We equip trekking outfitters and the suppliers of mountain huts, whose porters carry packs on foot for whole days. We need a load-carrying lower body exoskeleton: an unpowered frame, worn on back and legs, that takes a pack's weight to the ground.

1. Load: 25 kg rated, at every step of daily use. 70 kg at most, with nothing left bent, even when a step lands at 1.3 g.
2. Own mass: 4.2 kg.
3. Wearers: 160 to 190 cm tall. Hip joint to knee is 390 to 465 mm, and boot sole to knee 473 to 557 mm; the fit must come within 10 mm. Boots are up to 90 mm wide at the heel and 315 to 340 mm round heel and instep.
4. Freedom: hip 100° forward and 20° back, leg 25° outward, knee 100°, ankle roll 15° each way.
5. The knee should help the wearer to rise: at least 7 N m at 100° of bend, but no more than 3.5 N m in the first 15°, so that walking stays easy.
6. Width over the legs, standing: 480 mm at most, for narrow paths and hut doors.
7. The pack stands on a support, which folds up against the back when empty and stays there.
8. Our clip-in equipment module must hook on behind. It needs twelve upright slots, 26 x 5 mm, in three rows 43 mm apart, at 26 and 42 mm either side of the centre line.
9. The legs come off without tools for transport. Worn parts inside the knee are changed with ordinary hex keys.
10. Rain, mud and dust. Users won't grease anything.
11. 200 a year, at a making cost of no more than €3,000.

The maker is a precision machining workshop. It can't laminate composites, and we can pay for only a few injection moulds.

# The design

**Where the weight goes**

The rated load is 25 x 9.81, about 250 N, and the greatest 690 N. In each step one leg takes all of it, so at 1.3 g that leg sees 900 N. I size the leg to last at 250 N and not to yield at 900 N.

The pack's middle stands about 250 mm behind the hip joints. At the greatest load it tips back with 690 x 0.25 = 173 N m. Straps at the top of the back frame, 0.54 m above the hips, must hold that: 320 N, or 160 N a side. So the back frame is a cantilever. A flat aluminium plate 160 mm wide and 4 mm thick would see 320 x 420 / 427 = 315 MPa, more than 6061 stands, and it would bend 320 x 420³ / (3 x 69,000 x 853) = 134 mm. I press 2 mm 6061 into a hat section 15 mm deep instead, and bond a 2.5 mm liner on its front, which ties the hat shut and doubles the sheet at the strap slots. I estimate 11 mm of movement at the slots, still to be tested. The module's outer slots end 44.5 mm from the centre, and the hat's flat back runs just past them.

The pack stands on a moulded deck, 244 mm wide, screwed to a milled 7075 heel. At 1.3 g the load turns the heel about its hinge with 900 x 0.104 = 94 N m. The heel's foot bears on the lumbar block some 47 mm below the hinge, so the block takes 2 kN and the hinge 2.2 kN, on two 8 mm shoulder screws. Folded by 86°, the deck stands 2.5° past upright against the spine, and two sprung balls hold it.

**Getting past the hip**

The leg needs an axis for swinging outward. Put at the side of the hip, right above the strut, it would spare the strut all sideways bending. But the wearer's own joint is about 90 mm from the centre line and the strut 194 mm. At 25° the stirrup would then shift 104 x sin 25° = 44 mm in height against the boot. I put the axis behind the pelvis, 54 mm out and 81 mm above the hip joint, which halves that to about 23 mm.

The price is bending. The load runs straight from this axis to the ankle and passes 126 mm inside the hip joint: 31 N m at the rated load and 113 N m at 900 N. That presses the hip's bushes with 32 MPa at the rated load, step after step, which I don't trust to plastic. Hip, swivel and knee get PTFE-lined bronze, which also needs no grease.

The root journal is 18 mm across. Its shoulder lies 141 mm behind the leg, so it carries 900 x 0.141 = 127 N m, 220 MPa in 7075. The cranked arm works in torsion and is solid, 20 x 12 mm. It plugs on to the journal's plate by a closed socket with a threaded pin and a knob, so a leg comes off by hand.

At the arm's end the hip turns on a 10 mm pin, and below it a 14 mm spindle lets the thigh swivel 20° each way. Both eye and pin are quenched and tempered 42CrMo4.

**Struts that change length**

In thigh and shank a 14 x 2 mm rod slides in a 7075 tube, and a 5 mm pin locks it in steps of 15 mm. With the leg at its longest, the thigh rod sees 107 N m below its sleeve: 107 / 0.199 = 540 MPa. The leg also bows, which I estimate brings it to 680 MPa. Quenched and tempered steel yields near 900, so the thigh rod is steel. A 12 mm rod of the same wall would see 107 / 0.136 = 790 MPa before it bows, and the bow would take it past 900. The shank lies nearer the load line, so its rod can be 7075. The lock holes face the rear, where sideways bending leaves the wall almost unstressed.

**A knee that helps and still folds**

The knee's axis lies 12.5 mm behind the struts, so the load presses a straight knee on its stop, with 900 x 0.0125 = 11 N m at most, and the lift spring adds 2.2. That needs no latch.

For the lift I first size a torsion spring beside the joint. For 8.9 N m at full bend, and no bigger round than the joint's 40 mm, it needs 4.5 mm wire and about 12 coils, 54 mm wide. One outside each knee makes the legs some 520 mm wide, which is over the limit. So a compression spring goes inside the thigh tube, and a steel cord pulls it over an 18 mm sector on the shank's tongue. At 10 N/mm and 12 mm of preload it gives 120 N x 0.018 = 2.2 N m straight, 3.0 at 15°, 7.8 at 100° and 8.9 at 120°. A hollow screw in the tongue sets the preload. The wire is shot-peened for fatigue and coated with zinc flake, since rain runs down the tube.

**Ankle and boot**

A rod end gives pitch and roll in one bought joint outside the boot. A 7075 upright carries it down to a 5 mm stirrup plate under the heel. With a stone under the heel's middle, the plate's 28 mm rib sees 900 x 0.034 = 31 N m, 260 MPa. A polyurethane heel cup with a ratchet strap closes from 286 to 341 mm round.

**Shells, cloth and tools**

The cost aim decides the shells. Housings and cuff plates come to twelve different shapes, left and right. At some €6,000 a mould that is €72,000, or €360 on each product in the first year. I sinter them in PA12 and keep them out of the load path: the metal tubes carry, the shells only hold levers and cuffs. Only the deck and the two boot bands are moulded. The frame gets one press tool. Joints are milled or turned, and forks, tongues, rods, tubes and locks fit either leg, which doubles their batches. Foam and cloth are cut flat. Reels, buckles, rod ends, bushes and screws are bought. Cloth facings take the pull of cuffs, belt and shoulder pads, so the foam only pads.

There is no wiring. The only lines are two knee cords and four cuff laces.

**Building it and keeping it going**

The lumbar block comes first, with its bushes, pivot plates, tray brackets and heel; then the lined frame, and the deck. Tubes are bonded into housings, and cuff plates on to them. Each knee is built on the bench with fork, tongue, cord and spring, and slides into the thigh as one unit. Rods, levers and stirrups follow, then the legs go on the arms, and the harness last. For service, two screws free the knee unit from the thigh.

**Against the brief**

- Load: missed on a bent knee, which the wearer's own leg must hold (see the danger below), and at the ankle's rod end; else to be tested. The load leans 9° there: 900 x sin 9° = 140 N, 12 mm from the lock nut, bends the M6 thread with 160 MPa, and the thrust adds 50. 304 is sure to stand only about 200, so it needs a stronger steel. The back frame is the next tightest piece at 70 kg: in 1.5 mm sheet an estimated 190 MPa standing would make 250 in a step of 1.3 g, and 6061-T6 is sure to stand only 240. With 2 mm, sheet and liner together grow from 4 to 4.5 mm, so even where they share the load it sees no more than 250 x 4 / 4.5 = 222 MPa. That costs 0.14 kg. The thigh rod has an estimated 680 MPa of 900. For daily use it is the knee spring, with an estimated margin of 1.3 against fatigue in walking; full bend at every step would tire it.
- Mass: missed. Back and harness 1.40, tray 0.39 and two legs of 1.51 make about 4.8 kg. Aluminium in the frame and solid arms are the reason. I see no cheap cure: will the buyer take this, and what the knee's brake still adds?
- Fit: met for the leg, within 8 mm (10 allowed). The thigh sets from 398 to 473 mm and the knee from 414 to 564 mm over the sole. For the boot it is to be tested: the heel cup is 92 mm wide inside and closes from 286 to 341 mm round, which leaves the biggest boot only 1 mm of strap.
- Freedom: met in the joints' ranges; the stirrup's 23 mm shift at 25° outward is to be tested on wearers. Hip 120° and 30°, outward 30°, knee 120°, ankle roll 20°: each at least 5° over the need.
- Knee help: by the sum 7.8 N m at 100° (7 needed) and 3.0 at 15° (3.5 allowed). Friction and the spring's tolerance can use up the margin, and must be measured before release.
- Width: met without the brake, 430 mm over the thigh dials (480 allowed); to be checked again with it.
- Folding support, module slots, legs off by hand: met. The folded tray pulls with at most 0.39 x 9.81 x 0.104 = 0.4 N m, and its balls hold 1. Twelve slots of 26 x 5 mm stand in rows 43 mm apart, 26 and 42 mm off centre. A pin and a knob free each leg.
- Knee service: met for spring and cord; missed for the bushes and the stop pad by themselves, which are pressed and bonded in. So the fork is sold as a spare with these fitted, since hex keys free it; that costs a milled part each time, and the buyer must say if it will do.
- Rain, mud and dust: to be tested. The bushes have no seals; if grit gets in, hip and knee need O-rings.
- Cost: not costed; quotes must be added up against the €3,000. Sintered shells, three moulds and shared left and right pieces serve it.

One danger and one question for wearers remain. Nothing locks a bent knee under load, so the wearer's own leg carries what the spring doesn't, and may give way. The knee needs a brake that slows its bending past 15° while the foot bears load, but lets go at push-off, where walking bends it to some 40°; its moment has to be worked out, and it costs mass and perhaps width. The question is whether shoulders can hold the pack's tipping pull all day, about 115 N at the rated load and 320 N at the greatest. Wearers must try it; if they can't, the pack must stand nearer the back.

The model that follows has no brake yet. To do next:

1. Brake: design it, prove it on a rig at 70 kg and then in walking; holds up release.
2. Frame: load a sample; holds up release.
3. Mass and spare fork: get the buyer's answers; holds up release.
4. Rod end: replace the model's 304 with a stronger steel; holds up release.
5. Knee help: measure it at 15° and 100°; holds up release.
6. Shoulders: try the tipping pull on wearers; holds up release.

design.py (build123d, millimetres) builds the pieces and their assembly, and ends with product, the parts list, where each made piece names the folder of its shop programs. Its other words: bodies: what moves as one, the first standing still; joins: how the copies of a body hold; joints: a tree, each at 0 in the pose drawn; stops: copies that meet at the end of a range; loops: pins that close a linkage; couples: gears, screws, belts and cables; followers: pushed along until they touch; springs: their two ends; cables: drawn only; order: each copy with the way it comes from, and how far; show: about six seconds of the product at work; stands: false if it is held, hung or bolted down; bends: pressed aside as the other moves; carries: the load of its use; yearly: how many are made in a year; spec: the ratings, loads, sizes and flows of such a product; drives: what moves each axis; tools: tool points with their payload; balances: it walks, flies, swims or balances. Part 1 of 4:

FILE: design.py
from bisect import bisect
from collections import namedtuple
from functools import cache
from math import acos, asin, copysign, cos, degrees, hypot, pi, radians, sin, tan

from build123d import *

# The wearer faces +y. Sizes are for the right side (+x); an outline's third number is a corner radius.

PITCH = {3: 0.5, 4: 0.7, 5: 0.8, 6: 1.0}
CLEAR = {3: 3.4, 4: 4.5, 5: 5.5, 6: 6.6}
KEY = {3: 2, 4: 2.5, 5: 3, 6: 4}
SINK = 2.24  # ISO 10642 head over thread diameter
RUN = 0.04  # off a shaft that runs in a bush
GRIP = 0.02  # off a hole that holds a dowel
BOND = 0.2  # glue gap
DRAFT = 0.55  # of moulded faces
LEAD, ROOT_R = 0.4, 1  # lead-in of a bore or spigot, and the fillet at a loaded shoulder
WRAPPED_R, MOULDED_R = 1, 0.5  # the bend under the flange of a bronze and of a polymer bush, ISO 3547
WRAPPED_LEAD, MOULDED_LEAD = WRAPPED_R + 0.2, MOULDED_R + 0.2  # the chamfer of its seat, so that the flange lies home

# ---- Axes
# In each step one leg takes the whole load, on the line from hip root to ankle: the leg is sized to last at 250 N and not to yield at 690 N in a step of 1.3 g.
LEG_X, ROOT_X = 194, 54
HIP_Z, KNEE_Z, ANKLE_Z = 898, 470, 91
KNEE_Y = -12.5  # behind the load line, so that the load keeps a straight knee on its stop
ARM_DROP = 30
ARM_REACH = (LEG_X - ROOT_X) / cos(radians(ARM_DROP))
ROOT_Z = HIP_Z + ARM_REACH * sin(radians(ARM_DROP))
TRAY_Y, TRAY_Z, TRAY_RISE = -146, 1004, 6.5
ROOT_OUT, ROOT_IN, HIP_FORWARD, HIP_BACK, SWIVEL, KNEE_BEND = 30, 10, 120, 30, 20, 120  # where the joints' metal stops meet
ANKLE_UP, ANKLE_DOWN, ANKLE_ROLL, TRAY_FOLD = 20, 40, 20, 86

# ---- Back frame
FRAME_Y, FRAME_T, LINER_T = -120, 2, 2.5  # a frame of 1.5 would yield at the greatest load in a step of 1.3 g
HAT_DEEP, FRAME_HALF, FRAME_STEP_R = 15, 160, 6.5
FRAME_SECTION = [(0, 0), (51, 0), (56, HAT_DEEP), (FRAME_HALF, HAT_DEEP)]  # x, and how far forward of the spine
WING_Y = FRAME_Y + HAT_DEEP  # the rear face of the lower wings
WING_T = FRAME_T + BOND / 2 + LINER_T  # with the liner and its film of epoxy
SPINE, SPINE_R = [(FRAME_Y, 900), (FRAME_Y, 1125), (-138, 1285), (-127, 1480)], 700
FRAME_EDGE = [(84, 926, 14), (99, 936, 14), (141, 992, 20), (141, 1072, 30), (79, 1138, 25), (80, 1222, 25), (140, 1284, 16),
              (125, 1438, 12), (70, 1459, 8), (44, 1443, 20)]
FRAME_WINDOWS = [[(67, 1434, 9), (98, 1424, 2), (67, 1388, 3)],
                 [(111, 1422, 2), (73, 1373, 3), (107, 1320, 3), (120, 1327, 3)],
                 [(66, 1360, 2), (66, 1237, 4), (108, 1281, 4), (108, 1299, 4)],
                 [(65, 1122, 5), (65, 1053, 6), (107, 1076, 4)],
                 [(69, 1041, 8), (95, 1055, 4), (127, 1030, 6), (127, 985, 3)]]
SLOT_W = 5
FRAME_SLOTS = [(121, 1304, 32, SLOT_W, 90), (103, 1436, 30, SLOT_W, -20), (73, 1444, 21, 3, 35), (119, 1059, 34, SLOT_W, -45)]  # x, z, length, width, angle
LIFTER_SLOT, HANDLE_SLOT, WEBBING_SLOT = FRAME_SLOTS[1:]
MOUNT_SLOTS = [(x, z, 26, SLOT_W, 90) for x in (26, 42) for z in (1284, 1327, 1370)]  # take the hooks of the click-in module
FRAME_BOLTS = [(x, z) for x in (-38, 38) for z in (958, 1011)]
FRAME_WASHER = (-7, 12.8, 26, 3.5)  # from, to, high, thick: it nests in the hat's bend, where the moment goes in
FRAME_CUTOUT = (-27, 27, 946, 1000, 12)  # under the lumbar block
# The liner is a ladder: its rails double the hat's flanges and the wings out to their slots, and its three rungs tie the hat shut
LINER_EDGE = [(50, 1043, 8), (57, 965, 3), (64, 965, 3), (72, 1035), (75, 1043), (95, 1053), (112, 1050), (128, 1037, 6), (141, 1050, 6), (66, 1135, 20), (66, 1367, 10),
              (107, 1410), (109, 1419), (120, 1424, 3), (120, 1470)]
LINER_WINDOWS = [[(54, 1052, 12), (59, 1150, 30), (59, 1193, 4)], [(59, 1198, 4), (59, 1340, 30), (52, 1431, 8)]]
BELT_POSTS, BELT_POST = [(x, z) for x in (-74, 74) for z in (950, 1000)], (4, 7.1, 8)  # self-clinching standoffs M4 x 8 that carry the belt
TRIM_T, BEZEL_T = 1.5, 1.5
TRIM_EDGE = [(13, 1064, 4), (31, 1049, 1), (34, 1053, 1), (5, 1081, 20), (5, 1394, 20), (34, 1428, 1), (31, 1431, 1), (13, 1412, 4)]
BEZEL_EDGE = [(11, 1058, 4), (31, 1046.5, 1.5), (36.5, 1053, 1.5), (8.5, 1082, 20), (8.5, 1393, 20), (36.5, 1428, 1.5), (31, 1433.5, 1.5), (11, 1417, 4)]

# ---- Lumbar block and hip arms (heights from the root axis)
BLOCK_T, BOSS_T, BOSS_D, POST_T = 8, 20, 28, 30
BLOCK_EDGE = [(70, -36, 6), (86, -6, 8), (86, 21.5, 2), (60, 21.5, 8), (46, 39, 4)]
BLOCK_WINDOW = (-22, 22, -10, 33, 6)
BLOCK_POCKETS, BLOCK_POCKET_DEEP = [(-31, 31, -33, -13, 5.5), (-38, -25, -12, 12, 5.5), (25, 38, -12, 12, 5.5), (70, 83, -9, 8, 5.5), (-83, -70, -9, 8, 5.5)], 5.5
# The journal carries 97 N m at the greatest load, 170 MPa, and presses its bush with 43 MPa at the rated one
ROOT_BUSH, ROOT_RECESS = (18, 20, 17, 26), (25, 4)  # ISO 3547 bush: bore, outside, length, flange
ROOT_THRUST, ROOT_FLOAT, ROOT_WASHER, ROOT_TAP = (18, 24, 1), 0.1, (24, 2.8), (4, 10.5)
JOURNAL_L = BOSS_T - ROOT_RECESS[1] + 1 + ROOT_THRUST[2] + ROOT_FLOAT
PLATE_D, PLATE_T, PLATE_NECK, PLATE_HOLE, PLATE_HOLE_R = 30, 13, 22, (5, 5), 7.5
PLATE_HOLES = [(PLATE_HOLE_R * cos(a), PLATE_HOLE_R * sin(a)) for a in (radians(60 + 90 * k) for k in range(4))]
PLATE_Y = FRAME_Y - BOSS_T - 1 - PLATE_T / 2
POSTS, POST_SPAN, POST_THICK = [(ROOT_OUT, 1), (-ROOT_IN, -1)], (17.5, 30), (6.5, 10)  # swing and side; along the plate; at the tip and at the foot
ARM_H, ARM_W, ARM_KINK, ARM_SWEEP = 20, 12, 26, 27  # solid, since it works in torsion: 260 MPa at the greatest load
SWEPT = Pos(ARM_KINK, 0) * Rot(0, 0, ARM_SWEEP)
SHOULDER_AT, ARM_START, TONGUE_END, SOCKET_END, ARM_BEND_AT = 11, 12, 46, 48, 117  # along the swept part of the arm
SOCKET_WALL, SOCKET_R, SOCKET_BLEND = 3, 3.2, (10, 2)  # closed all round the tongue; it blends into the arm in plan and in height
ARM_BENDS, ARM_STUB, ARM_FLARE = (40, 16), 14, 6
ARM_PIN_AT, KNOB_AT = 23, 39
ARM_PIN_HANDLE, KNOB = (10, 12), (14, 7, 9, 3)  # knob: head and collar, each across and high
KNOB_FLUTES = (6, 5, 1.5)  # count, across, deep
ARM_PIN_L, KNOB_L, THREAD_RELIEF = 15, 13, (3.8, 2)

# ---- Hip
# Hip and knee turn on a lined bush in each cheek of their forks. The hip's 32 N m sideways at rated load is 32 MPa on them
PIN_D, JOINT_BUSH, PIN_GROOVE, PIN_SCREW = 10, (10, 12, 7, 18), (9, 4.15), (4, 5)  # ISO 3547; a set screw in the groove locks the pin in the blade
FORK_W, FORK_GAP, END_PLAY, HIP_PIN_BORE = 26, 14, 0.1, 4
BLADE_T = FORK_GAP - 2 - END_PLAY
HEAD_R, HEAD_L = 11, 21
EYE_R, EYE_NECK, EYE_DROP, LOBE_AT, LOBE_R = 10, 14, 17.6, 13.5, 3
HEAD_FLOOR = (EYE_NECK / 2 + HEAD_R * sin(radians(HIP_BACK))) / cos(radians(HIP_BACK))
LOBE_ANGLE = 90 + degrees(asin((HEAD_FLOOR - LOBE_R) / LOBE_AT)) - HIP_FORWARD
HIP_SLEEVE, ANKLE_SLEEVE, SLEEVE_DROP = (20, 47, 6), (18, 28, 5), 19
HIP_SLEEVE_Z = HIP_Z - SLEEVE_DROP
SPINDLE_D, SPINDLE_BORE, COLLAR_W, COLLAR_DROP, SPINDLE_END = 14, 6, 16, 18.8, 45.5  # 330 MPa at the greatest load
# The two swivel bushes are lined bronze: the leg's sideways moment presses them with 14 MPa at the rated load and 38 at the greatest
SWIVEL_BUSH, SWIVEL_THRUST = (14, 16, 10), (8, 15, 1.5)  # ISO 3547; the spindle's end stands on the thrust washer, and that on the rod
NOTCH_Z, NOTCH_FLAT, NOTCH_W, DOWEL = -32.75, 4, 3.2, 3  # between the two bushes
SWIVEL_PIN = SPINDLE_D / 2 * cos(pi / 2 - asin(2 * NOTCH_FLAT / SPINDLE_D) - radians(SWIVEL)) + DOWEL / 2

# ---- Rods, tubes and length locks (a lock's origin is where the rod leaves the housing, which lies below it)
# With the leg at its longest and bowed by the greatest load at 1.3 g, the steel thigh rod has 680 MPa and the 7075 shank rod 290.
ROD_D, ROD_WALL, ROD_SOCKET, ROD_PIN_AT = 14, 2, 19, 9
Rod = namedtuple("Rod", "length holes step")  # it stands so many holes out from its shortest setting
# The thigh sets from 398 to 473, and the knee from 414 to 564 over the boot's sole: wearers of 160 and 190 cm need 473 and 557 there
THIGH_ROD, SHANK_ROD = Rod(150, 6, 2), Rod(220, 11, 3)
STEP, FIRST_HOLE, ROD_HOLE_D = 15, 35, 5.1
ROD_TAIL = (12, 5)  # the end that stays in the tube is drilled out to this size, up to so far from the groove
# A 7075 tube runs from each rod to the knee and carries the load; the nylon housing is bonded round it
TUBE_BORE, TUBE_COLLAR, THIGH_TUBE_D, SHANK_TUBE_D = 14.1, (19, 32), 18, 17  # 200 and 150 MPa at the greatest load
BARREL_D, BARREL_BORE, BARREL_SEAT, BARREL_TOP, BARREL_TAPER = 23, 20.25, 20.5, 660, (4, 8)  # the thigh tube's lower half holds the knee spring
SPOT_FACE = (6.2, 0.4)  # for a spigot screw's head
LOCK_L, LOCK_REAR, LOCK_BEVEL = 62, -31, 5
LOCK_PIN_D, LOCK_PIN_AT, LOCK_PIN_ENDS, LINK_D = 5, -15, (-3.5, -30.8), 2
GUIDE_AT, GUIDE_L, GUIDE_DOG, GUIDE_TIP = -24, 5, (2, 1), 6.1  # ISO 4028 M3 with a short dog: across, long
GROOVE_W, GROOVE_DEEP = 2.5, 1.1  # it leaves 0.9 of the rod's wall
PIVOT_Y, PIVOT_Z, PIVOT_HOLE, LEVER_SWING = -28, -34, 2.93, 12.5
LEVER_W, LEVER_TAIL_W, LEVER_PLAY, LEVER_FLOOR = 10, 13, 0.3, -23
LEVER_SIDE = [(LEVER_FLOOR, -7, 0.5), (-34, -7, 2), (-34, -50, 40), (-27, -88, 2), (LEVER_FLOOR, -88, 1)]
LEVER_NOSE = LEVER_SIDE[0][1] + 1  # the closed end of its channel
LEVER_PLAN = [(LEVER_W / 2, 0), (LEVER_W / 2, -65, 12), (LEVER_TAIL_W / 2, -72, 12), (LEVER_TAIL_W / 2, -95)]
LEVER_POCKET, LEVER_SLOT, LEVER_HOLE = (5.6, 8.6, -32), (LINK_D + 0.1, 3.5), 3.1
LOCK_STEP, LOCK_BOSS = PIVOT_Z + 4, 8.6
LOCK_LOW = PIVOT_Y + (LEVER_FLOOR - PIVOT_Y + (LOCK_L + PIVOT_Z) * sin(radians(LEVER_SWING))) / cos(radians(LEVER_SWING))
LOCK_TRAVEL = (LOCK_PIN_AT - PIVOT_Z) * tan(radians(LEVER_SWING))
TAIL_ROOM, SCOOP = (-11, -90), (-46, -75, 24)  # floor and end of the room under the tail; a scoop for the thumb
LEVER_SPRING_AT, LEVER_SEATS, LEVER_SEAT_D = -50, (-11, -28), 6
Spring = namedtuple("Spring", "wire outer coils free fitted")
LEVER_SPRING = Spring(0.7, 5, 11, 21, LEVER_SEATS[0] - LEVER_SEATS[1])
THIGH_ROD_Z = HIP_SLEEVE_Z - HIP_SLEEVE[1] + ROD_SOCKET
THIGH_TOP = THIGH_ROD_Z - FIRST_HOLE - THIGH_ROD.step * STEP - LOCK_PIN_AT
ANKLE_SLEEVE_Z = ANKLE_Z + 15
SHANK_ROD_Z = ANKLE_SLEEVE_Z + ANKLE_SLEEVE[1] - ROD_SOCKET
SHANK_END = SHANK_ROD_Z + FIRST_HOLE + SHANK_ROD.step * STEP + LOCK_PIN_AT

# ---- Knee (from its axis). With its spring and cord it draws out of the thigh as one unit, once two screws are out
KNEE_R, KNEE_PIN_HEAD, KNEE_PIN_PLAY, KNEE_TAP, CAP = 20, (14, 1.5), 0.3, (3, 7), (32, 2)
KNEE_PIN_L, KNEE_PIN_KEY = FORK_W + 2 * KNEE_PIN_PLAY, (4, 3)
FORK_REAR, FORK_FRONT, FORK_WALL, FORK_FLOOR, FORK_TOP, FORK_STOP, FORK_R = -10, 26, 5, 21, 25, 3, 5
FORK_SPIGOT, TONGUE_SPIGOT, SPIGOT_R = 30, 28, 0.5  # lengths, and the fillet at their roots
FORK_SCREWS, TONGUE_SCREWS = (8, 22), (8, 20)  # from the mouth of the tube
TONGUE_R, TONGUE_FOOT, TONGUE_FLARE = 19.5, 18, (-24, -36)
NECK_REAR = FORK_REAR * cos(radians(KNEE_BEND)) - FORK_FLOOR * sin(radians(KNEE_BEND))  # meets the fork at full bend
NECK_FRONT, NECK_END = 22, -38
TONGUE_NOSE, THROAT_R = FORK_FRONT - 0.5, 5.2  # the throat under the nose lets the arbor of the slot's cutter pass
# The cord is 7 x 49 rope of 1.6 in a nylon jacket: its 0.06 wires have 320 MPa on the sector
CORD_D, SECTOR_R, CORD_HOLE, CORD_SLOT = 2, 18, (11, 13.5), 2.4
CORD_WRAP, CORD_CUTTER, CORD_ANGLE = (-58, 125), 24, 55  # the slot's floor is a true arc between these angles, past both ends of the cord's wrap
CORD_LINE = Rot(-CORD_ANGLE, 0, 0) * Pos(0, SECTOR_R, 0)  # where the cord leaves the sector for its adjuster, which lies toward -z
# The adjuster stands at 12 of preload: screwed home it slackens the cord, backed out to the neck's face it gives 14
ADJUSTER, ADJUSTER_AT, ADJUSTER_THREAD, ADJUSTER_HEX = (8, 1, 11), -25.5, (-32, -2.5), (4, 9)  # M8 x 1 by 11
ADJUSTER_FLOOR, FERRULE_WAY = -1, (4.2, 1.2)  # its bore ends short of the sector; the ferrule's way on lies so far out that it misses the slot's floor
PAD = (9, FORK_WALL, 2, 0.3)  # wide, deep, thick, squeeze
KNEE_SPRING = Spring(2.8, 17, 22, 129, 117)  # 10 N/mm: 120 N and 2.2 N m straight, 8.9 N m at full bend, and 250 to 720 MPa in a stride
GUIDE_TUBE, FOLLOWER = (20, 18, 134.6), (17.7, 4, 10.8, 8)
FERRULE, FERRULE_SEAT = (3.8, 6), (4, 3)  # swaged and pull-tested to 1000 N before the cord is hooked in
FERRULE_AT = ADJUSTER_AT + ADJUSTER_HEX[1] - FERRULE[1]
SPRING_Z = KNEE_Z + FORK_TOP + FORK_SPIGOT
FOLLOWER_Z = SPRING_Z + KNEE_SPRING.fitted
FERRULE_Z = FOLLOWER_Z + FOLLOWER[1] - FERRULE_SEAT[1]
KNEE_PULL = radians(SECTOR_R)  # cord drawn for each degree

THIGH_ROWS = [(KNEE_Z + FORK_TOP, 13.2, 13.2, -22.5, 13.5, 5), (545, 13.5, 13.3, -24, 13.5, 5), (600, 14, 13.5, -27, 13.5, 6), (668, 14, 13.5, -27, 13.5, 6),
              (712, 11.2, 11.2, -26, 12, 5), (742, 11.2, 11.2, -33.5, 12, 4), (THIGH_TOP, 11.2, 11.2, -33.5, 12, 4)]  # z, inside and outside of the leg's line, y from, to, corner
SHANK_ROWS = [(SHANK_END, 11.2, 11.2, -33.5, 12, 4), (240, 11.2, 11.2, -33.5, 12, 4), (270, 11.2, 12, -26, 12, 5), (305, 13, 13.5, -27, 12, 6),
              (345, 13, 14, -27, 12, 6), (385, 13, 12, -27, 12, 6), (410, 11.5, 11, -27, 11, 5), (KNEE_Z + NECK_END, 10.3, 10.3, -26.5, 10.4, 4)]
Cuff = namedtuple("Cuff", "centre radii levels taper toward top bottom gap fold")  # an oval at the upper level, drawn in toward a point at the lower; edges at the strut and between the legs; the radius of its bends
THIGH_CUFF = Cuff((96, 8), (84, 86), (690, 580), 0.87, (180, -20), (704, 683), (585, 586), 75, 62)
SHANK_CUFF = Cuff((114, -18), (66.5, 63), (392, 295), 0.9, (180.5, -70), (404, 388), (286, 294), 85, 45)
FACING_T = 0.4  # nylon cloth, laminated on the outside of cuffs, belt and shoulder pads: it takes their pull and all stitching, and the foam only pads
CUFF_T, CUFF_FOLDS, CUFF_GAP, TAB_W, LACE_D = 3, 12, 9, 40, 0.8
CUFF_MIDDLE = FACING_T + CUFF_T / 2  # of the foam, inward from the facing's outside
PIPING, PIPING_EDGES = (5, 5), ("lower", "upper")  # thick and high; a padded roll along each edge of a cuff
# A cuff's free end goes on under the other as a tongue: its girth changes by 45 each way on the thigh and by 35 on the shank
CUFF_LAP, CUFF_JOGGLE, CUFF_TONGUE = 1.6, (0.4, 5), 64  # lap and joggle in panels; the joggle's depth; the tongue's height
TAB_SPAN, TAB_LOOP = (1.1, 3), (13, 26)  # in panels, of which the last is sewn to the cuff; the lap of the loop that takes the lace hook
HOOK, HOOK_EYES, HOOK_BARB = (5.5, 11, 4), (8.5, 10, 1.6), (6, 3)  # its back from, to, thick; eyes out, apart, across; barb across, long
Wing = namedtuple("Wing", "seam plan edge hollow windows slots")  # the y where it leaves the strut; its outer face at the cuff's upper level; hollow from that x on
THIGH_WINGS = [Wing(-27.5, [(97, -82), (136, -74), (173, -59), (196, -41), (206, -18)],
                    [(213, 710), (179, 697, 60), (102, 687, 10), (102, 594, 10), (171, 576, 30), (189, 546), (213, 540)], 136,
                    [[(194, 682, 3), (179, 662, 4), (179, 612, 4), (194, 594, 3)], [(179, 681, 2), (146, 678, 3), (146, 661, 3), (164, 661, 2)],
                     [(179, 590, 2), (164, 611, 2), (146, 611, 3), (146, 594, 3)]], [(132, 636), (113, 636)]),
               Wing(14, [(115, 96), (152, 80), (184, 55), (200, 29), (206, 4)],
                    [(213, 706), (179, 697, 40), (130, 690, 10), (130, 584, 10), (171, 575, 30), (189, 556), (213, 550)], 144, [], [])]
SHANK_WINGS = [Wing(-27.5, [(106, -84), (140, -81), (174, -69), (197, -46), (205, -18)],
                    [(212, 412), (180, 402, 60), (112, 392, 10), (112, 309, 10), (172, 294, 20), (190, 272), (212, 268)], 150,
                    [[(196, 388, 3), (185, 374, 4), (185, 330, 4), (196, 316, 3)], [(183, 389, 2), (156, 386, 3), (156, 371, 3), (171, 371, 2)],
                     [(183, 311, 2), (171, 330, 2), (156, 330, 3), (156, 315, 3)]], [(146, 351), (125, 351)]),
               Wing(12.5, [(116, 51), (150, 47), (178, 34), (196, 19), (204, 2)],
                    [(212, 408), (180, 400, 40), (132, 393, 10), (132, 303, 10), (172, 296, 20), (190, 284), (212, 280)], 140, [], [])]
WALL, SKIN, WING_SLOT, WING_ROOT = 1.2, 1.3, (48, 3), (188, -7)
REVEAL, REVEAL_STOP = 5, 11  # how deep the sides of a rear plate's windows stand, and how far short of the seam they end square
SEAM_WINDOW = (183, 196, 7)  # in a plate's wall at the seam: x from, to, and how far from its pegs
THIGH_REEL, SHANK_REEL = ((192, 57, 641), 35), ((174, 46, 350), 56)  # seat and the way that it faces
POD, REEL, DIAL, REEL_SCREW_AT, REEL_FLOOR = (58, 78, 20), (54, 3, 28, 5), (34, 13, 20), 9, 2  # reel: flange and spigot, each across and high
REEL_TAP, POD_WALL = 7, 2
LACE_EXIT, LACE_LIFT = (10, 24, 1, 36, 3), 5  # on the reel: apart, out and up; past the pod's rim: out and down; off the cuff at the plate's tip
PEG = (6, 3)  # locates a cuff plate on its strut
Limb = namedtuple("Limb", "rows cuff wings reel hollows pegs")  # the bulkheads between its hollows are bonded to the tube
THIGH = Limb(THIGH_ROWS, THIGH_CUFF, THIGH_WINGS, THIGH_REEL, [(498, 578), (580, 657), (660, THIGH_TOP - 4)], [(186, 600), (186, 680)])
SHANK = Limb(SHANK_ROWS, SHANK_CUFF, SHANK_WINGS, SHANK_REEL, [(SHANK_END + 4, 298), (300, 393), (395, 429)], [(191, 315), (191, 383)])
LIMBS = {"thigh": THIGH, "shank": SHANK}

# ---- Ankle and stirrup
ROD_END = (20, 6.8, 13.5, 16, 8, 6, 30)  # head, its width, ball, width over the necks, neck, bore and thread, shank from the centre as cut
LOCK_NUT = (10, 3)  # ISO 4035 M6: across flats, high
CUP_X, CUP_W, CUP_Y, CUP_WALL, CUP_FLOOR = LEG_X - 16, 98, 38, 3, 3  # the cup's outer wall is x = 0 of its pieces
SOLE_T, STIRRUP_T, ANKLE_WASHER = 3, 5, (6.4, 12, 1.6)
TREAD, TREAD_COLUMNS, TREAD_ROWS = (26, 5, 22), (-78, -49, -20), (12, 5)  # slot: long, wide, angle; pitch and count
STIRRUP_Z = SOLE_T + STIRRUP_T
UPRIGHT_T, UPRIGHT_W, UPRIGHT_R, UPRIGHT_KNEE = 12, 22, 9, (54, 66)
UPRIGHT_TOP_T = LEG_X - ROD_END[3] / 2 - CUP_X
UPRIGHT_SCREWS, UPRIGHT_TAP, BAND_SCREW_Z = (-6, 6), (5, 13), 44
UPRIGHT_POCKET, UPRIGHT_POCKET_DEEP = (-7.5, 7.5, 18, 38, 5.5), 9
STIRRUP_EDGE = [(-CUP_W, CUP_Y, 3), (0, CUP_Y, 3), (UPRIGHT_T + 2, 13, 4)]
STIRRUP_POCKET, STIRRUP_FLOOR = (-83, -15, 14, 33, 5.5), 1  # the floor backs the sole
FLOOR_SCREWS = [(x, y) for x in (-89, -9) for y in (-28, 28)]
HEEL_BAND = (27, 62, -44, 14)  # from, to, its ends, bulge
CHEEK_WALL, CHEEK_HOLLOW_H, CUP_H = 2.2, 30, 165
CUP_BACK = [(CUP_Y, 0), (-CUP_Y, 0), (-CUP_Y, 20), (HEEL_BAND[2], HEEL_BAND[0]), (HEEL_BAND[2], HEEL_BAND[1])]
INNER_STRAP = CUP_BACK + [(32, 60, 50), (121, 133, 4), (144, 106, 4), (42, 20, 30)]
OUTER_STRAP = CUP_BACK + [(34, 61, 40), (68, 91, 4), (95, 64, 4), (43, 21, 30)]
STRAP_TIP, STRAP_ANGLE, STRAP_W, HOOK_SLOT = (132.5, 119.5), 40, 35.5, (74, 71, 20, 3)
TEETH, TOOTH, RATCHET_AT, RATCHET_GAP = 17, (4, 0.8, 24), 60, 2.5  # tooth: pitch, height, width
# The buckle's link reaches past the strap's tip to the slot: the straps close from 286 to 341 round, floor to floor, and a boot needs 315 to 340
LINK_REACH, LINK_RAIL, LINK_PRONG = 66, (3.5, 2.2), (18, 2.5, 5, 2)  # rail: wide, high; prong: wide, thick, deep, lip

# ---- Tray (from its hinge, along the deck)
DECK_TOP, DECK_SKIN, RIB, CELL, DECK_HOLE = 4, 2, 1.9, 31.5, 22
DECK_RIM, DECK_DEEP = 2, 16
TWIN_RIB = -151.3  # doubles the cross rib past the heel's tip, which carries most of the overhang
DECK_W, DECK_L, DECK_NOTCH = 244, 211, (43, -26)
DECK_EDGE = [(*DECK_NOTCH, 2), (DECK_NOTCH[0], -10, 2), (82, -10, 10), (DECK_W / 2, -54, 25), (DECK_W / 2, -DECK_L, 18)]
DECK_SIDE = [(0, DECK_TOP), (0, -11), (-150, -8.5), (-DECK_L - 1, -2), (-DECK_L - 1, DECK_TOP)]
HEEL_W, HEEL_FOOT_W, HEEL_R, HEEL_L, HEEL_TOP = 46, 36, 8, 142, -1.5
HEEL_FOOT, HEEL_TOE, HEEL_ROOT, HEEL_TIP = (-40, -54), -4, (-19, -18), -6.5
HEEL_SCREWS = [(x, y) for x in (-14, 14) for y in (-56, -104)]
HEEL_WINDOWS, HEEL_WINDOW_W, HEEL_POCKET = [(-52, -26), (-100, -60), (-139, -108)], 39, (-12, -15)  # the first window goes on as a pocket: its end and floor
HEEL_HOLLOWS = [(16, -48, -8, 0.5), (18.5, -31, -8, -9)]  # half width, z from, to, floor
BRACKET_T, BRACKET_R, BRACKET_FOOT, BRACKET_GAP, TRAY_BUSH = 12, 9, 10.5, 1.25, (8, 10, 5.5, 15)  # ISO 3547
BRACKET_SINK, BRACKET_TAP, BRACKET_DOWELS, DOWEL_DEEP = (10, 3), (5, 8.3), (-7, 7), 5  # one screw between two dowels
BRACKET_X, BRACKET_BASE = HEEL_W / 2 + BRACKET_GAP + BRACKET_T / 2, FRAME_Y - BLOCK_T - TRAY_Y
BRACKET_SEATS = [(s * BRACKET_X, TRAY_Z - ROOT_Z) for s in (1, -1)]
BRACKET_PINS = [(x, z + step) for x, z in BRACKET_SEATS for step in BRACKET_DOWELS]
TRAY_PIN = (8, 20, 6, 11, 13, 5.5)  # ISO 7379: shoulder and its length, thread and its length, head and its height
TRAY_PIN_SEAT = TRAY_PIN[1] - BRACKET_T - 2 * BRACKET_GAP
DETENT_Y, DETENT_BALL, DETENT_BORE, DETENT_PLUG, DIMPLE = -20, 4, 4.2, 3, (3, 1)
DETENT_SPRING = Spring(0.7, 3.9, 5, 8.2, BRACKET_GAP + BRACKET_T - DETENT_PLUG - DETENT_BALL)  # 16 N when seated: the pair holds 1 N m
DIMPLE_AT = Vector(0, DETENT_Y, 0).rotate(Axis.X, TRAY_RISE + TRAY_FOLD)

# ---- Harness: a strap's row is a point of its centre line and the way across the panel that follows
WEB_T, PAD_T, BELT_T = 1.2, 8, 4
ON_PAD = PAD_T / 2 + FACING_T + WEB_T / 2  # from the middle of a shoulder pad's foam to that of the webbing on it
SHOULDER = [((76, -104.2, 1368), (1, 0, 0)), ((97, -100.5, 1446), (1, 0.05, -0.1)), ((117, -80, 1495), (1, 0, -0.2)), ((125, -22, 1525), (1, 0, -0.25)),
            ((119, 56, 1505), (1, -0.2, -0.2)), ((113, 110, 1434), (1, -0.42, -0.1)), ((122, 144, 1350), (1, -0.5, 0)), ((145, 199, 1243), None)]
SHOULDER_W = [54, 56, 58, 58, 58, 56, 52, 44]
WEBBING = [((152, -105, 1062), (0.49, -0.33, 0.81)), ((163, -54, 1075), (0.55, -0.22, 0.8)), ((166, 33, 1098), (0.59, -0.23, 0.77)),
           ((161, 114, 1126), (0.63, -0.32, 0.7)), ((155, 169, 1156), (0.69, -0.44, 0.57)), ((152, 198, 1183), (0.81, -0.5, 0.31))]
WEBBING_LAP, LIFTER_LAP, HANDLE_LAP = (1.3, 2.4), (1.3, 1.8), (1.25, 3.6)  # where an eye's end lies on its strap, counted in panels from the slot
ANCHOR_AT = (2, 0.55)  # past its eye the lifter's end goes on as the pad's fixed anchor, bar-tacked under the strap: its panel and how far along
EYE_GAP, LOCK_HANG, LOCK_LEAN, TAIL_END = 7.1, 17, 19, (153, 243, 1028)
WEBBING_W, STRAP_WEB_W, BELT_WEB_W, HANDLE_W = 20, 25, 40, 18
LADDER_W, LADDER_BAR, LADDER_PITCH = 34, 5, 14.5
WRAP, LAP = (LADDER_BAR + WEB_T) / 2, WEB_T + 0.2  # from a bar's middle to the webbing's, and between two layers of it
# Both halves of each buckle have a ladder: the belt draws in from 1180 to 830 round, the chest strap from 300 to 130 across
Buckle = namedtuple("Buckle", "bar webbing thick y")  # its first bar from the middle
CHEST_BUCKLE, BELT_BUCKLE, BUCKLE_BARS = Buckle(19, STRAP_WEB_W, 8, 7.5), Buckle(28, BELT_WEB_W, 9, 180.5), (5.5, 9.5)  # the slot before the first bar, and on to the second
CHEST_AT, CHEST, CHEST_TAIL, KEEPER_AT = Pos(0, 140, 1361) * Rot(24, 0, 0), [(132, 1.7), (93, 18.4), 42], 36, 20  # sewn end first; tail and keeper from where it turns toward the buckle
KEEPER_SQUEEZE = 0.3  # of its elastic loop on strap and tail
# A polypropylene core between facing and foam takes the frame's weight from the four posts, which pass through it, to the hips
CORE_T, CORE_H, CORE_END, CORE_VENTS = 1.2, (72, 56, 40), 0.6, (3, 42, 36)  # heights from the back to its ends; how far along the hip's panel; count, pitch, across
CORE_Y, BELT_WASHER = WING_Y + BELT_POST[2], (4.3, 12, 1)  # its front is flush with the posts, so that their screws and ISO 7093 washers don't crush it
BELT_Z, BELT = 975, [(124, CORE_Y - CORE_T + BELT_T / 2, 110), (164.5, -25, 110), (171.5, 60, 108), (157.5, 142, 102)]  # x, y, height
BELT_WEB_Z, BELT_WEB, BELT_TAIL = 970, [(168.2, 97), (161.7, 135), 159], [104]  # a lone number lies in line with the buckle
HANDLE, HANDLE_TILT, HANDLE_LEAN, HANDLE_RIM = [(58, 1463), (44, 1473), (24, 1477)], 28, 0.35, 14.9  # the arch tilts back, and its band leans like a cone
BACK_PAD = [(10, 1240, 8), (70, 1240, 20), (113, 1288, 20), (108, 1378, 8), (50, 1394, 6), (10, 1394, 8)]
LUMBAR_PAD = [(50, 916, 100), (124, 920, 10), (128, 1036, 16), (96, 1046, 12), (80, 1086, 30), (48, 1112, 20)]
LUMBAR_WINDOW = [(56, 938, 10), (56, 1060, 20), (36, 1096, 10)]  # lets a key reach the frame bolts, once the belt is off
BACK_PAD_T, BACK_PAD_Y, LUMBAR_PAD_Y = 5.5, -114, WING_Y + FRAME_T  # their rear faces
CUSHIONS = [(56, BACK_PAD_Y + BACK_PAD_T, 1310), (54, BELT[0][1] + BELT_T / 2, BELT_Z)]  # the belt's screws lie in the outer slit of the second
CUSHION_T, CUSHION, CUSHION_SLITS = 8, (80, 108, 24), (3, 20, 10, 70)  # wide, high, corner; count, pitch, wide, long

# ---- Screws and dowels. Every screw goes in with threadlocker; arm knobs and cord adjusters have a nylon patch
SCREWS = {"Frame bolt": ("ISO7380", 6, 12), "Bracket screw": ("ISO7380", 5, 12), "Deck screw": ("ISO10642", 4, 12), "Root screw": ("ISO10642", 4, 12),
          "Spigot screw": ("ISO7380", 3, 6), "Cap screw": ("ISO10642", 3, 8), "Reel screw": ("ISO7380", 3, 8),
          "Ankle bolt": ("ISO7380", 6, 25), "Upright screw": ("ISO10642", 5, 16), "Floor screw": ("ISO10642", 4, 8), "Band screw": ("ISO7380", 4, 10),
          "Belt screw": ("ISO7380", 4, 8)}
DOWELS = {"Swivel pin": (DOWEL, 16), "Rod pin": (DOWEL, 18), "Lever pin": (DOWEL, 20), "Link pin": (LINK_D, 10), "Bracket dowel": (DOWEL, 8)}


# ---- Ways of drawing


def polar(radius, angle):
    return radius * cos(radians(angle)), radius * sin(radians(angle))


def both(half):
    """An outline and its mirror image about the second axis."""
    return [p for p in half if p[0]] + [(-p[0], *p[1:]) for p in half[::-1] if p[0]]


def outline(corners, plane=Plane.XY):
    with BuildSketch(plane) as sketch:
        Polygon(*[c[:2] for c in corners], align=None)
        for u, v, r in (c for c in corners if len(c) > 2):
            fillet(sketch.vertices().sort_by_distance((u, v, 0))[0], r)
    return sketch.sketch


def oblong(u0, u1, v0, v1, r=0, plane=Plane.XY):
    return outline([(u, v, r) if r else (u, v) for u, v in ((u0, v0), (u1, v0), (u1, v1), (u0, v1))], plane)


def hull(circles, plane=Plane.XY):
    """The outline round circles (u, v, radius), given anticlockwise."""
    sides = []
    for (u, v, r), (x, y, s) in zip(circles, circles[1:] + circles[:1]):
        run = Vector(x - u, y - v)
        out = run.normalized().rotate(Axis.Z, -degrees(acos((r - s) / run.length)))
        sides.append((Vector(u, v) + out * r, Vector(x, y) + out * s))
    with BuildSketch(plane) as sketch:
        with BuildLine():
            for (a, b), (c, _) in zip(sides, sides[1:] + sides[:1]):
                Line(a, b)
                TangentArc(b, c, tangent=b - a)
        make_face()
    return sketch.sketch


def section(profile):
    """Half of a turned piece, from diameters, heights and fillets."""
    return outline([(d / 2, *rest) for d, *rest in profile], Plane.XZ)


def tube(bore, outside, length):
    return [(bore, 0), (outside, 0), (outside, length), (bore, length)]


def spigot(d, length, root):
    """The profile of a round spigot on z = 0, with a fillet at its root and a lead-in at its tip."""
    foot = d + 2 * root + 0.2
    return [(0, -1), (foot, -1), (foot, 0), (d, 0, root), (d, length - LEAD), (d - 2 * LEAD, length), (0, length)]


def drill(at, along, *steps):
    """Cuts a stepped hole: each step is a diameter and its depth."""
    for d, depth in steps:
        add(Solid.make_cylinder(d / 2, depth, Plane(at, z_dir=along)), mode=Mode.SUBTRACT)


def lead_in(at, along, d, size=LEAD):
    add(Solid.make_cone(d / 2 + size, d / 2, size, Plane(at, z_dir=along)), mode=Mode.SUBTRACT)


def seat(at, along, d, length, near=LEAD, far=LEAD):
    """Cuts a through bore with a lead-in at each end."""
    drill(at, along, (d, length))
    lead_in(at, along, d, near)
    lead_in(Vector(at) + Vector(along) * length, -Vector(along), d, far)


def cheek_seats():
    """Cuts the seats of a fork's two bushes, which are pressed in from between its cheeks."""
    for s in (-1, 1):
        drill((s * FORK_GAP / 2, 0, 0), (s, 0, 0), (JOINT_BUSH[1], FORK_W))
        lead_in((s * FORK_GAP / 2, 0, 0), (s, 0, 0), JOINT_BUSH[1], WRAPPED_LEAD)


def tapped(size, depth):
    return (size, depth), (size - PITCH[size], depth + 3 * PITCH[size])


def countersink(at, along, size, depth):
    drill(at, along, (CLEAR[size], depth))
    add(Solid.make_cone(SINK * size / 2, size / 2, (SINK - 1) * size / 2, Plane(at, z_dir=along)), mode=Mode.SUBTRACT)


def turned(profile):
    with BuildPart() as piece:
        revolve(section(profile), Axis.Z)
    return piece.part


def make_cap(d, thickness, size):
    """A chamfered disc on z = 0 that a countersunk screw holds."""
    with BuildPart() as cap:
        revolve(section([(0, 0), (d, 0), (d, 0.6 * thickness), (d - 0.8 * thickness, thickness), (0, thickness)]), Axis.Z)
        countersink((0, 0, thickness), (0, 0, -1), size, thickness)
    return cap.part


def flat(sketch, thickness):
    with BuildPart() as piece:
        extrude(sketch, thickness, dir=(0, 0, 1))
    return piece.part


def drafted(sketch, depth, angle=DRAFT):
    """A prism below z = 0 that widens downward by the angle."""
    with BuildPart(mode=Mode.PRIVATE) as prism:
        extrude(sketch, depth, dir=(0, 0, -1))
        draft(prism.faces().filter_by(Plane.XY, reverse=True), Plane.XY, angle)
    return prism.part


def mirrored(part, about=Plane.YZ):
    with BuildPart() as piece:
        add(part.mirror(about))
    return piece.part


Fold = namedtuple("Fold", "axis angle radius entry exit")


def folds(band):
    """Rounds the creases of a band, whose rungs are pairs of edge points on its middle surface: as far as there is room, unless the radius is given."""
    rungs = band.rungs
    for k, (before, (a, b), after) in enumerate(zip(rungs, rungs[1:], rungs[2:])):
        way = (b - a).normalized()
        square = lambda v: v - way * v.dot(way)
        back, on = square(before[0] - a).normalized(), square(after[0] - a).normalized()
        angle = 180 - back.get_angle(on)
        room = min(square(p - a).length for p in (*before, *after)) / 2 - 0.55 * band.thickness
        radius = dict(band.radii).get(k) or min(band.largest, int(10 * room / tan(radians(angle / 2))) / 10)
        reach = radius * tan(radians(angle / 2))
        centre = a + (back + on).normalized() * hypot(radius, reach)
        ends = [[p + (q - p) * (reach / square(q - p).length) for p, q in zip((a, b), rung)] for rung in (before, after)]
        yield Fold(Axis(centre, on.cross(back)), angle, radius, *ends)


def normal_of(rung, following):
    return (rung[1] - rung[0]).cross(following[0] - rung[0]).normalized()


Band = namedtuple("Band", "rungs thickness largest corner radii holes", defaults=((), ()))  # radii by the fold's number; holes along y: centre and diameter


def make_band(band):
    """A strip of webbing, cloth, foam or plastic: flat panels with rolled bends between them, and round corners at its ends."""
    rungs, thickness, corner = band.rungs, band.thickness, band.corner
    ring = lambda pair, n: [p + n * (s * thickness / 2) for p, s in ((pair[0], 1), (pair[1], 1), (pair[1], -1), (pair[0], -1))]
    panel = lambda p, q: [Face(Wire.make_polygon([p[k - 1], p[k], q[k], q[k - 1]])) for k in range(4)]
    first = last = ring(rungs[0], normal_of(*rungs[:2]))
    faces = [Face(Wire.make_polygon(first))]
    for k, fold in enumerate(folds(band)):
        start, end = ring(fold.entry, normal_of(*rungs[k:k + 2])), ring(fold.exit, normal_of(*rungs[k + 1:k + 3]))
        way, centre = fold.axis.direction, fold.axis.position
        swing = lambda p, q, f: centre + (p - centre).rotate(Axis((0, 0, 0), way), f * fold.angle) + way * (f * (q - p).dot(way))
        rails = [Edge.make_spline([swing(p, q, i / 8) for i in range(9)], parameters=list(range(9))) for p, q in zip(start, end)]
        faces += panel(last, start) + [Face.make_surface_from_curves(rails[i - 1], rails[i]) for i in range(4)]
        last = end
    end = ring(rungs[-1], normal_of(*rungs[-2:]))
    with BuildPart() as piece:
        add(Solid(Shell(faces + panel(last, end) + [Face(Wire.make_polygon(end))])).fix())
        if corner:
            fillet([e for e in piece.edges() if min((e.center() - p).length for p in (*rungs[0], *rungs[-1])) < 0.01], corner)
        for at, d in band.holes:
            drill(Vector(at) - (0, d, 0), (0, 1, 0), (d, 2 * d))
    return piece.part


def layer(band, off, thickness):
    """A band that lies on another, so far along its normals, and follows its bends."""
    normals = [normal_of(*pair) for pair in zip(band.rungs, band.rungs[1:])]
    mitres = [(a + b) * (off / (1 + a.dot(b))) for a, b in zip(normals[:1] + normals, normals + normals[-1:])]
    radii = [fold.radius + copysign(1, (fold.entry[0] - fold.axis.position).dot(n)) * off for fold, n in zip(folds(band), normals)]
    return band._replace(rungs=[(a + m, b + m) for (a, b), m in zip(band.rungs, mitres)], thickness=thickness, radii=list(enumerate(radii)))


def facing(foam, side):
    """The cloth on a band of foam; side is 1 where its normals point."""
    return layer(foam, side * (foam.thickness + FACING_T) / 2, FACING_T)


def strap(rows, widths):
    """The rungs of a strap along its rows."""
    points = [Vector(p) for p, _ in rows]
    runs = [(q - p).normalized() for p, q in zip(points, points[1:])]
    normals = [run.cross(Vector(across)).normalized() for run, (_, across) in zip(runs, rows)]
    sides = [n.cross(run) for n, run in zip(normals, runs)]
    rungs = []
    for k, (p, width) in enumerate(zip(points, widths)):
        side = (sides[max(k - 1, 0)] + sides[min(k, len(sides) - 1)]).normalized()
        crease = normals[k - 1].cross(normals[k]) if 0 < k < len(runs) else side
        half = crease * (width / 2 / crease.dot(side))
        rungs.append((p - half, p + half))
    return rungs


def upright(plan, z, height=None):
    """The rungs of a level strap, from its plan."""
    return [tuple(Vector(p[0], p[1], z + s * (height or p[2]) / 2) for s in (-1, 1)) for p in plan]


def blend(rows, count=22):
    """Rows at even steps, on curves that pass through the given ones without overshoot."""
    steps = [b[0] - a[0] for a, b in zip(rows, rows[1:])]
    rates = [[(v - u) / h for u, v in zip(a, b)] for a, b, h in zip(rows, rows[1:], steps)]
    slopes = [rates[0], *([2 * p * q / (p + q) if p * q > 0 else 0 for p, q in zip(a, b)] for a, b in zip(rates, rates[1:])), rates[-1]]
    for i in range(count):
        z = rows[0][0] + sum(steps) * i / (count - 1)
        k = min(bisect([r[0] for r in rows], z), len(steps)) - 1
        t, h = (z - rows[k][0]) / steps[k], steps[k]
        yield [(1 + 2 * t) * (1 - t) ** 2 * a + t * (1 - t) ** 2 * h * p + t * t * (3 - 2 * t) * b + t * t * (t - 1) * h * q
               for a, b, p, q in zip(rows[k], rows[k + 1], slopes[k], slopes[k + 1])]


# ---- Back frame, lumbar block and tray


def crown(off):
    """Half of the frame's section, so far in front of its rear face."""
    points = [Vector(p) for p in FRAME_SECTION]
    normals = [(q - p).normalized().rotate(Axis.Z, 90) for p, q in zip(points, points[1:])]
    corners = [(p + (a + b) * (off / (1 + a.dot(b))), FRAME_STEP_R - s * off) for p, a, b, s in zip(points[1:], normals, normals[1:], (1, -1))]
    return [(p.X, p.Y, r) for p, r in corners] + [(points[-1].X, points[-1].Y + off / normals[-1].Y)]


def bowed(behind, before):
    """A slab between two half sections, bowed along the spine."""
    with BuildPart() as slab:
        with BuildLine(Plane.YZ) as spine:
            FilletPolyline(*SPINE, radius=SPINE_R)
        sweep(outline(both(behind + before[::-1]), Plane((0, *SPINE[0]))), spine.wire())
    return slab.part


def frame_openings():
    with BuildSketch() as openings:
        for window in FRAME_WINDOWS:
            add(outline(window))
        for x, z, length, width, angle in FRAME_SLOTS + MOUNT_SLOTS:
            with Locations((x, z)):
                SlotOverall(length, width, rotation=angle)
        mirror(about=Plane.YZ)
        add(oblong(*FRAME_CUTOUT))
        with Locations(*FRAME_BOLTS):
            Circle(CLEAR[6] / 2)
        with Locations(*BELT_POSTS):
            Circle(BELT_POST[1] / 2)
    return openings.sketch


@cache
def make_back_frame():
    with BuildPart() as frame:
        add(bowed(crown(0), crown(FRAME_T)))
        extrude(outline(both(FRAME_EDGE), Plane.XZ), 200, dir=(0, -1, 0), mode=Mode.INTERSECT)
        extrude(Plane.XZ * frame_openings(), 200, dir=(0, -1, 0), mode=Mode.SUBTRACT)
    return frame.part


def liner_plan():
    with BuildSketch() as plan:
        add(outline(both(LINER_EDGE)))
        add(outline(both(FRAME_EDGE)), mode=Mode.INTERSECT)
        add([*[outline(both(window)) for window in LINER_WINDOWS], frame_openings()], mode=Mode.SUBTRACT)
    return plan.sketch


def make_frame_liner():
    """It lies on the wings, with their windows and slots, and bridges the hat."""
    with BuildPart() as liner:
        add(bowed([(FRAME_HALF, HAT_DEEP + WING_T - LINER_T)], [(FRAME_HALF, HAT_DEEP + WING_T)]))
        extrude(Plane.XZ * liner_plan(), 200, dir=(0, -1, 0), mode=Mode.INTERSECT)
    return liner.part


def make_frame_washer():
    """It lies on y = 0, with its round edge toward +x."""
    start, end, high, thick = FRAME_WASHER
    with BuildPart() as washer:
        extrude(outline([(start, 0), (end, 0, FRAME_STEP_R - FRAME_T), (end, 2 * thick), (start, 2 * thick)]), high / 2, both=True)
        split(bisect_by=Plane.XZ.offset(-thick))
        drill((0, 0, 0), (0, 1, 0), (CLEAR[6], thick))
    return washer.part


def spine_strip(edge, behind, thickness):
    with BuildPart() as strip:
        add(bowed(crown(-behind - thickness), crown(-behind)))
        extrude(outline(both(edge), Plane.XZ), 200, dir=(0, -1, 0), mode=Mode.INTERSECT)
    return strip.part


def make_spine_bezel():
    """The strip under the trim, which shows as a rim round it, with a lip in each fork."""
    return spine_strip(BEZEL_EDGE, 0, BEZEL_T)


def make_spine_trim():
    return spine_strip(TRIM_EDGE, BEZEL_T, TRIM_T)


def make_lumbar_block():
    """Its face on the frame is y = 0, and z = 0 is the height of the hip roots."""
    with BuildPart() as block:
        extrude(outline(both(BLOCK_EDGE), Plane.XZ), BLOCK_T, dir=(0, -1, 0))
        with BuildSketch(Plane.XZ):
            with Locations((ROOT_X, 0)):
                Circle(BOSS_D / 2)
            mirror(about=Plane.YZ)
        extrude(amount=BOSS_T, dir=(0, -1, 0))
        for thick, height in zip(POST_THICK, (POST_T, BOSS_T)):
            with BuildSketch(Plane.XZ):
                for swing, s in POSTS:
                    add(Pos(ROOT_X, 0) * Rot(0, 0, swing - ARM_DROP) * oblong(*POST_SPAN, *sorted(s * (PLATE_NECK / 2 + t) for t in (0, thick)), 1.5))
                mirror(about=Plane.YZ)
            extrude(amount=height, dir=(0, -1, 0))
        extrude(oblong(*BLOCK_WINDOW, Plane.XZ), BLOCK_T, dir=(0, -1, 0), mode=Mode.SUBTRACT)
        for pocket in BLOCK_POCKETS:
            extrude(oblong(*pocket, Plane.XZ), BLOCK_POCKET_DEEP, dir=(0, -1, 0), mode=Mode.SUBTRACT)
        for x in (-ROOT_X, ROOT_X):
            drill((x, 0, 0), (0, -1, 0), ROOT_RECESS)
            seat((x, -ROOT_RECESS[1], 0), (0, -1, 0), ROOT_BUSH[1], BOSS_T - ROOT_RECESS[1], far=WRAPPED_LEAD)
        for x, z in FRAME_BOLTS:
            drill((x, 0, z - ROOT_Z), (0, -1, 0), (6, BLOCK_T))
        for x, z in BRACKET_SEATS:
            drill((x, 0, z), (0, -1, 0), BRACKET_SINK, (CLEAR[5], BLOCK_T))
        for x, z in BRACKET_PINS:
            drill((x, 0, z), (0, -1, 0), (DOWEL - GRIP, BLOCK_T))
    return block.part

def make_tray_bracket():
    with BuildPart() as bracket:
        foot = [(BRACKET_BASE - 1, s * (BRACKET_FOOT - 1), 1) for s in (-1, 1)]
        extrude(hull([(DETENT_Y, 0, 4.5), (0, 0, BRACKET_R), *foot, (0, 0, BRACKET_R)], Plane.YZ), BRACKET_T / 2, both=True)
        seat((BRACKET_T / 2, 0, 0), (-1, 0, 0), TRAY_BUSH[1], BRACKET_T, MOULDED_LEAD, MOULDED_LEAD)
        drill((BRACKET_T / 2, DETENT_Y, 0), (-1, 0, 0), (5, DETENT_PLUG + 1.5), (DETENT_BORE, BRACKET_T))
        drill((0, BRACKET_BASE, 0), (0, -1, 0), *tapped(*BRACKET_TAP))
        for z in BRACKET_DOWELS:
            drill((0, BRACKET_BASE, z), (0, -1, 0), (DOWEL + GRIP, DOWEL_DEEP))
            lead_in((0, BRACKET_BASE, z), (0, -1, 0), DOWEL + GRIP)
    return bracket.part


def make_tray_heel():
    """The spine under the deck, and the wedge whose foot bears on the lumbar block."""
    level = lambda y, z: tuple(Vector(y, z).rotate(Axis.Z, TRAY_RISE))[:2]
    side = [(HEEL_R, HEEL_R, 6), (-5, HEEL_R, 8), (DECK_NOTCH[1] + 2, HEEL_TOP, 6), (-HEEL_L, HEEL_TOP, 0.5), (-HEEL_L, HEEL_TIP, 2), (*HEEL_ROOT, 8),
            (*level(HEEL_TOE, HEEL_FOOT[1]), 2), (*level(BRACKET_BASE, HEEL_FOOT[1]), 1), level(BRACKET_BASE, HEEL_FOOT[0]), (HEEL_R, -4, 20)]
    taper = [(HEEL_W / 2, 20), (HEEL_W / 2, HEEL_ROOT[1] - 5), (HEEL_FOOT_W / 2, HEEL_FOOT[1] - 2)]
    with BuildPart() as heel:
        extrude(outline(side, Plane.YZ), HEEL_W / 2, both=True)
        extrude(outline(both(taper), Plane.XZ), 2 * HEEL_L, both=True, mode=Mode.INTERSECT)
        for y0, y1 in HEEL_WINDOWS:
            extrude(oblong(-HEEL_WINDOW_W / 2, HEEL_WINDOW_W / 2, y0, y1, 5.5), 20, both=True, mode=Mode.SUBTRACT)
        extrude(oblong(-HEEL_WINDOW_W / 2, HEEL_WINDOW_W / 2, HEEL_WINDOWS[0][0], HEEL_POCKET[0], 5.5, Plane.XY.offset(HEEL_POCKET[1])), 30, dir=(0, 0, 1), mode=Mode.SUBTRACT)
        for half, z0, z1, floor in HEEL_HOLLOWS:
            extrude(oblong(-half, half, z0, z1, 5.5, Plane.XZ.offset(-floor)), 40, dir=(0, 1, 0), mode=Mode.SUBTRACT)
        for x, y in HEEL_SCREWS:
            drill((x, y, HEEL_TOP), (0, 0, -1), (4, 20))
        drill((HEEL_W / 2, 0, 0), (-1, 0, 0), (TRAY_PIN[2], HEEL_W))
        for s in (-1, 1):
            drill((s * HEEL_W / 2, 0, 0), (-s, 0, 0), (TRAY_PIN[0], TRAY_PIN_SEAT))
            lead_in((s * HEEL_W / 2, 0, 0), (-s, 0, 0), TRAY_PIN[0])
            drill(DIMPLE_AT + (s * HEEL_W / 2, 0, 0), (-s, 0, 0), DIMPLE)
    return heel.part


def make_tray_deck():
    """A skin with a grid of ribs under it, perforated in most cells. The heel lies in a channel through the ribs, under a thicker bridge."""
    inner = HEEL_W / 2 + 2
    columns = [inner + CELL * (k + 0.5) for k in range(3)]
    rows = [-DECK_L + DECK_RIM + CELL * (k + 0.5) for k in range(7)]
    ribs = sorted([TWIN_RIB, rows[0] - CELL / 2, *[y + CELL / 2 for y in rows]])
    holes = [rows[0], (ribs[1] + TWIN_RIB) / 2, *rows[2:-2], (ribs[-3] + RIB / 2 + DECK_NOTCH[1] - DECK_RIM) / 2]
    plan = outline(both(DECK_EDGE))
    with BuildPart() as deck:
        add(Pos(0, 0, DECK_TOP) * drafted(plan, DECK_DEEP, -DRAFT))
        extrude(outline(DECK_SIDE, Plane.YZ), DECK_W, both=True, mode=Mode.INTERSECT)
        with BuildSketch(mode=Mode.PRIVATE) as pockets:
            for y0, y1 in zip(ribs, ribs[1:]):
                for x, wide in [(x, CELL) for x in columns] + ([(inner / 2, inner)] if y1 < -HEEL_L else []):
                    with Locations((x, (y0 + y1) / 2), (-x, (y0 + y1) / 2)):
                        RectangleRounded(wide - RIB, y1 - y0 - RIB, 1.2)
            add(offset(plan, -DECK_RIM, mode=Mode.PRIVATE), mode=Mode.INTERSECT)
        add([Pos(0, 0, DECK_TOP - DECK_SKIN) * drafted(face, DECK_DEEP) for face in pockets.faces()], mode=Mode.SUBTRACT)
        add(Pos(0, 0, HEEL_TOP) * drafted(oblong(-HEEL_W / 2 - 0.3, HEEL_W / 2 + 0.3, -HEEL_L - 0.5, 0), DECK_DEEP), mode=Mode.SUBTRACT)
        with BuildSketch(Plane.XY.offset(DECK_TOP)):
            with Locations(*[(s * x, y) for s in (-1, 1) for x in columns for y in holes if (x, y) != (columns[-1], holes[-1])]):
                RegularPolygon(DECK_HOLE / 2, 6, major_radius=False)
        extrude(amount=DECK_SKIN, dir=(0, 0, -1), mode=Mode.SUBTRACT)
        for x, y in HEEL_SCREWS:
            countersink((x, y, DECK_TOP), (0, 0, -1), 4, DECK_TOP - HEEL_TOP)
    return deck.part


# ---- Hip. Plate and arm lie along x from the root axis, with the plate's middle at y = 0


def swept(u, v, *radius):
    """A point of the swept part: so far along it, so far toward its front."""
    return (*tuple((SWEPT * Pos(u, v)).position)[:2], *radius)


def arm_section(u):
    """The plane across the swept part, so far along it."""
    return Plane(SWEPT * Plane.YZ.offset(u).location)


def make_pivot_plate():
    """Its journal turns in the lumbar block, and its tongue plugs into the hip arm."""
    half, mitre = PLATE_T / 2, PLATE_T / 2 * tan(radians(ARM_SWEEP / 2))
    plan = [(-PLATE_D, -half), (ARM_KINK + mitre, -half, 8), swept(TONGUE_END, -half), swept(TONGUE_END, half), (ARM_KINK - mitre, half, 8), (-PLATE_D, half)]
    with BuildPart() as plate:
        with BuildSketch(Plane.XZ) as face:
            Circle(PLATE_D / 2)
            Rectangle(4 * ARM_KINK, PLATE_NECK, align=(Align.MIN, Align.CENTER))
            fillet([v for v in face.vertices() if 0 < v.X < PLATE_D / 2], 3)
        extrude(amount=TONGUE_END, both=True)
        extrude(outline(plan), PLATE_D, both=True, mode=Mode.INTERSECT)
        with BuildPart(mode=Mode.PRIVATE) as waste:
            with BuildSketch():
                Rectangle(PLATE_D, PLATE_D)
                RectangleRounded(ARM_W - 2 * RUN, ARM_H - 2 * RUN, SOCKET_R, mode=Mode.SUBTRACT)
            extrude(amount=TONGUE_END)
            fillet(waste.faces().sort_by(Axis.Z)[0].inner_wires()[0].edges(), ROOT_R)
        add(arm_section(SHOULDER_AT) * waste.part, mode=Mode.SUBTRACT)
        chamfer(plate.faces().sort_by(SWEPT.x_axis)[-1].edges(), LEAD)
        add(Pos(0, half, 0) * Rot(-90, 0, 0) * turned(spigot(ROOT_BUSH[0] - RUN, JOURNAL_L, ROOT_R)))
        drill((0, half + JOURNAL_L, 0), (0, -1, 0), *tapped(*ROOT_TAP))
        for x, z in PLATE_HOLES:
            drill((x, -half, z), (0, 1, 0), PLATE_HOLE)
        drill((*swept(ARM_PIN_AT, 0), ARM_H / 2), (0, 0, -1), (5, ARM_H))
        drill((*swept(KNOB_AT, -ARM_W / 2), 0), SWEPT.y_axis.direction, (5, ARM_W))
    return plate.part


def make_root_washer():
    return make_cap(*ROOT_WASHER, ROOT_TAP[0])


HEAD = Pos(ARM_REACH, -PLATE_Y) * Rot(0, -ARM_DROP, 0)  # square to the leg again
HEAD_Y, SOCKET_W, SOCKET_H = -PLATE_Y - HEAD_L, ARM_W + 2 * SOCKET_WALL, ARM_H + 2 * SOCKET_WALL


def arm_side(s):
    """The arm's inner (1) or outer (-1) side in plan, from the socket to the flare at its head."""
    half, bends = s * ARM_W / 2, [Vector(swept(ARM_BEND_AT, 0)), Vector(ARM_REACH, HEAD_Y - ARM_STUB)]
    normals = [run.normalized().rotate(Axis.Z, 90) for run in (SWEPT.x_axis.direction, bends[1] - bends[0], Vector(0, 1))]
    corners = [(*tuple(p + (a + b) * (half / (1 + a.dot(b))))[:2], r - half) for p, a, b, r in zip(bends, normals, normals[1:], ARM_BENDS)]
    return [swept(ARM_START, s * SOCKET_W / 2), swept(SOCKET_END, s * SOCKET_W / 2, 6), swept(SOCKET_END + SOCKET_BLEND[0], half, 10), *corners,
            (ARM_REACH - half, HEAD_Y, ARM_FLARE), (ARM_REACH - s * FORK_W, HEAD_Y), (ARM_REACH - s * FORK_W, HEAD_Y + 1)]
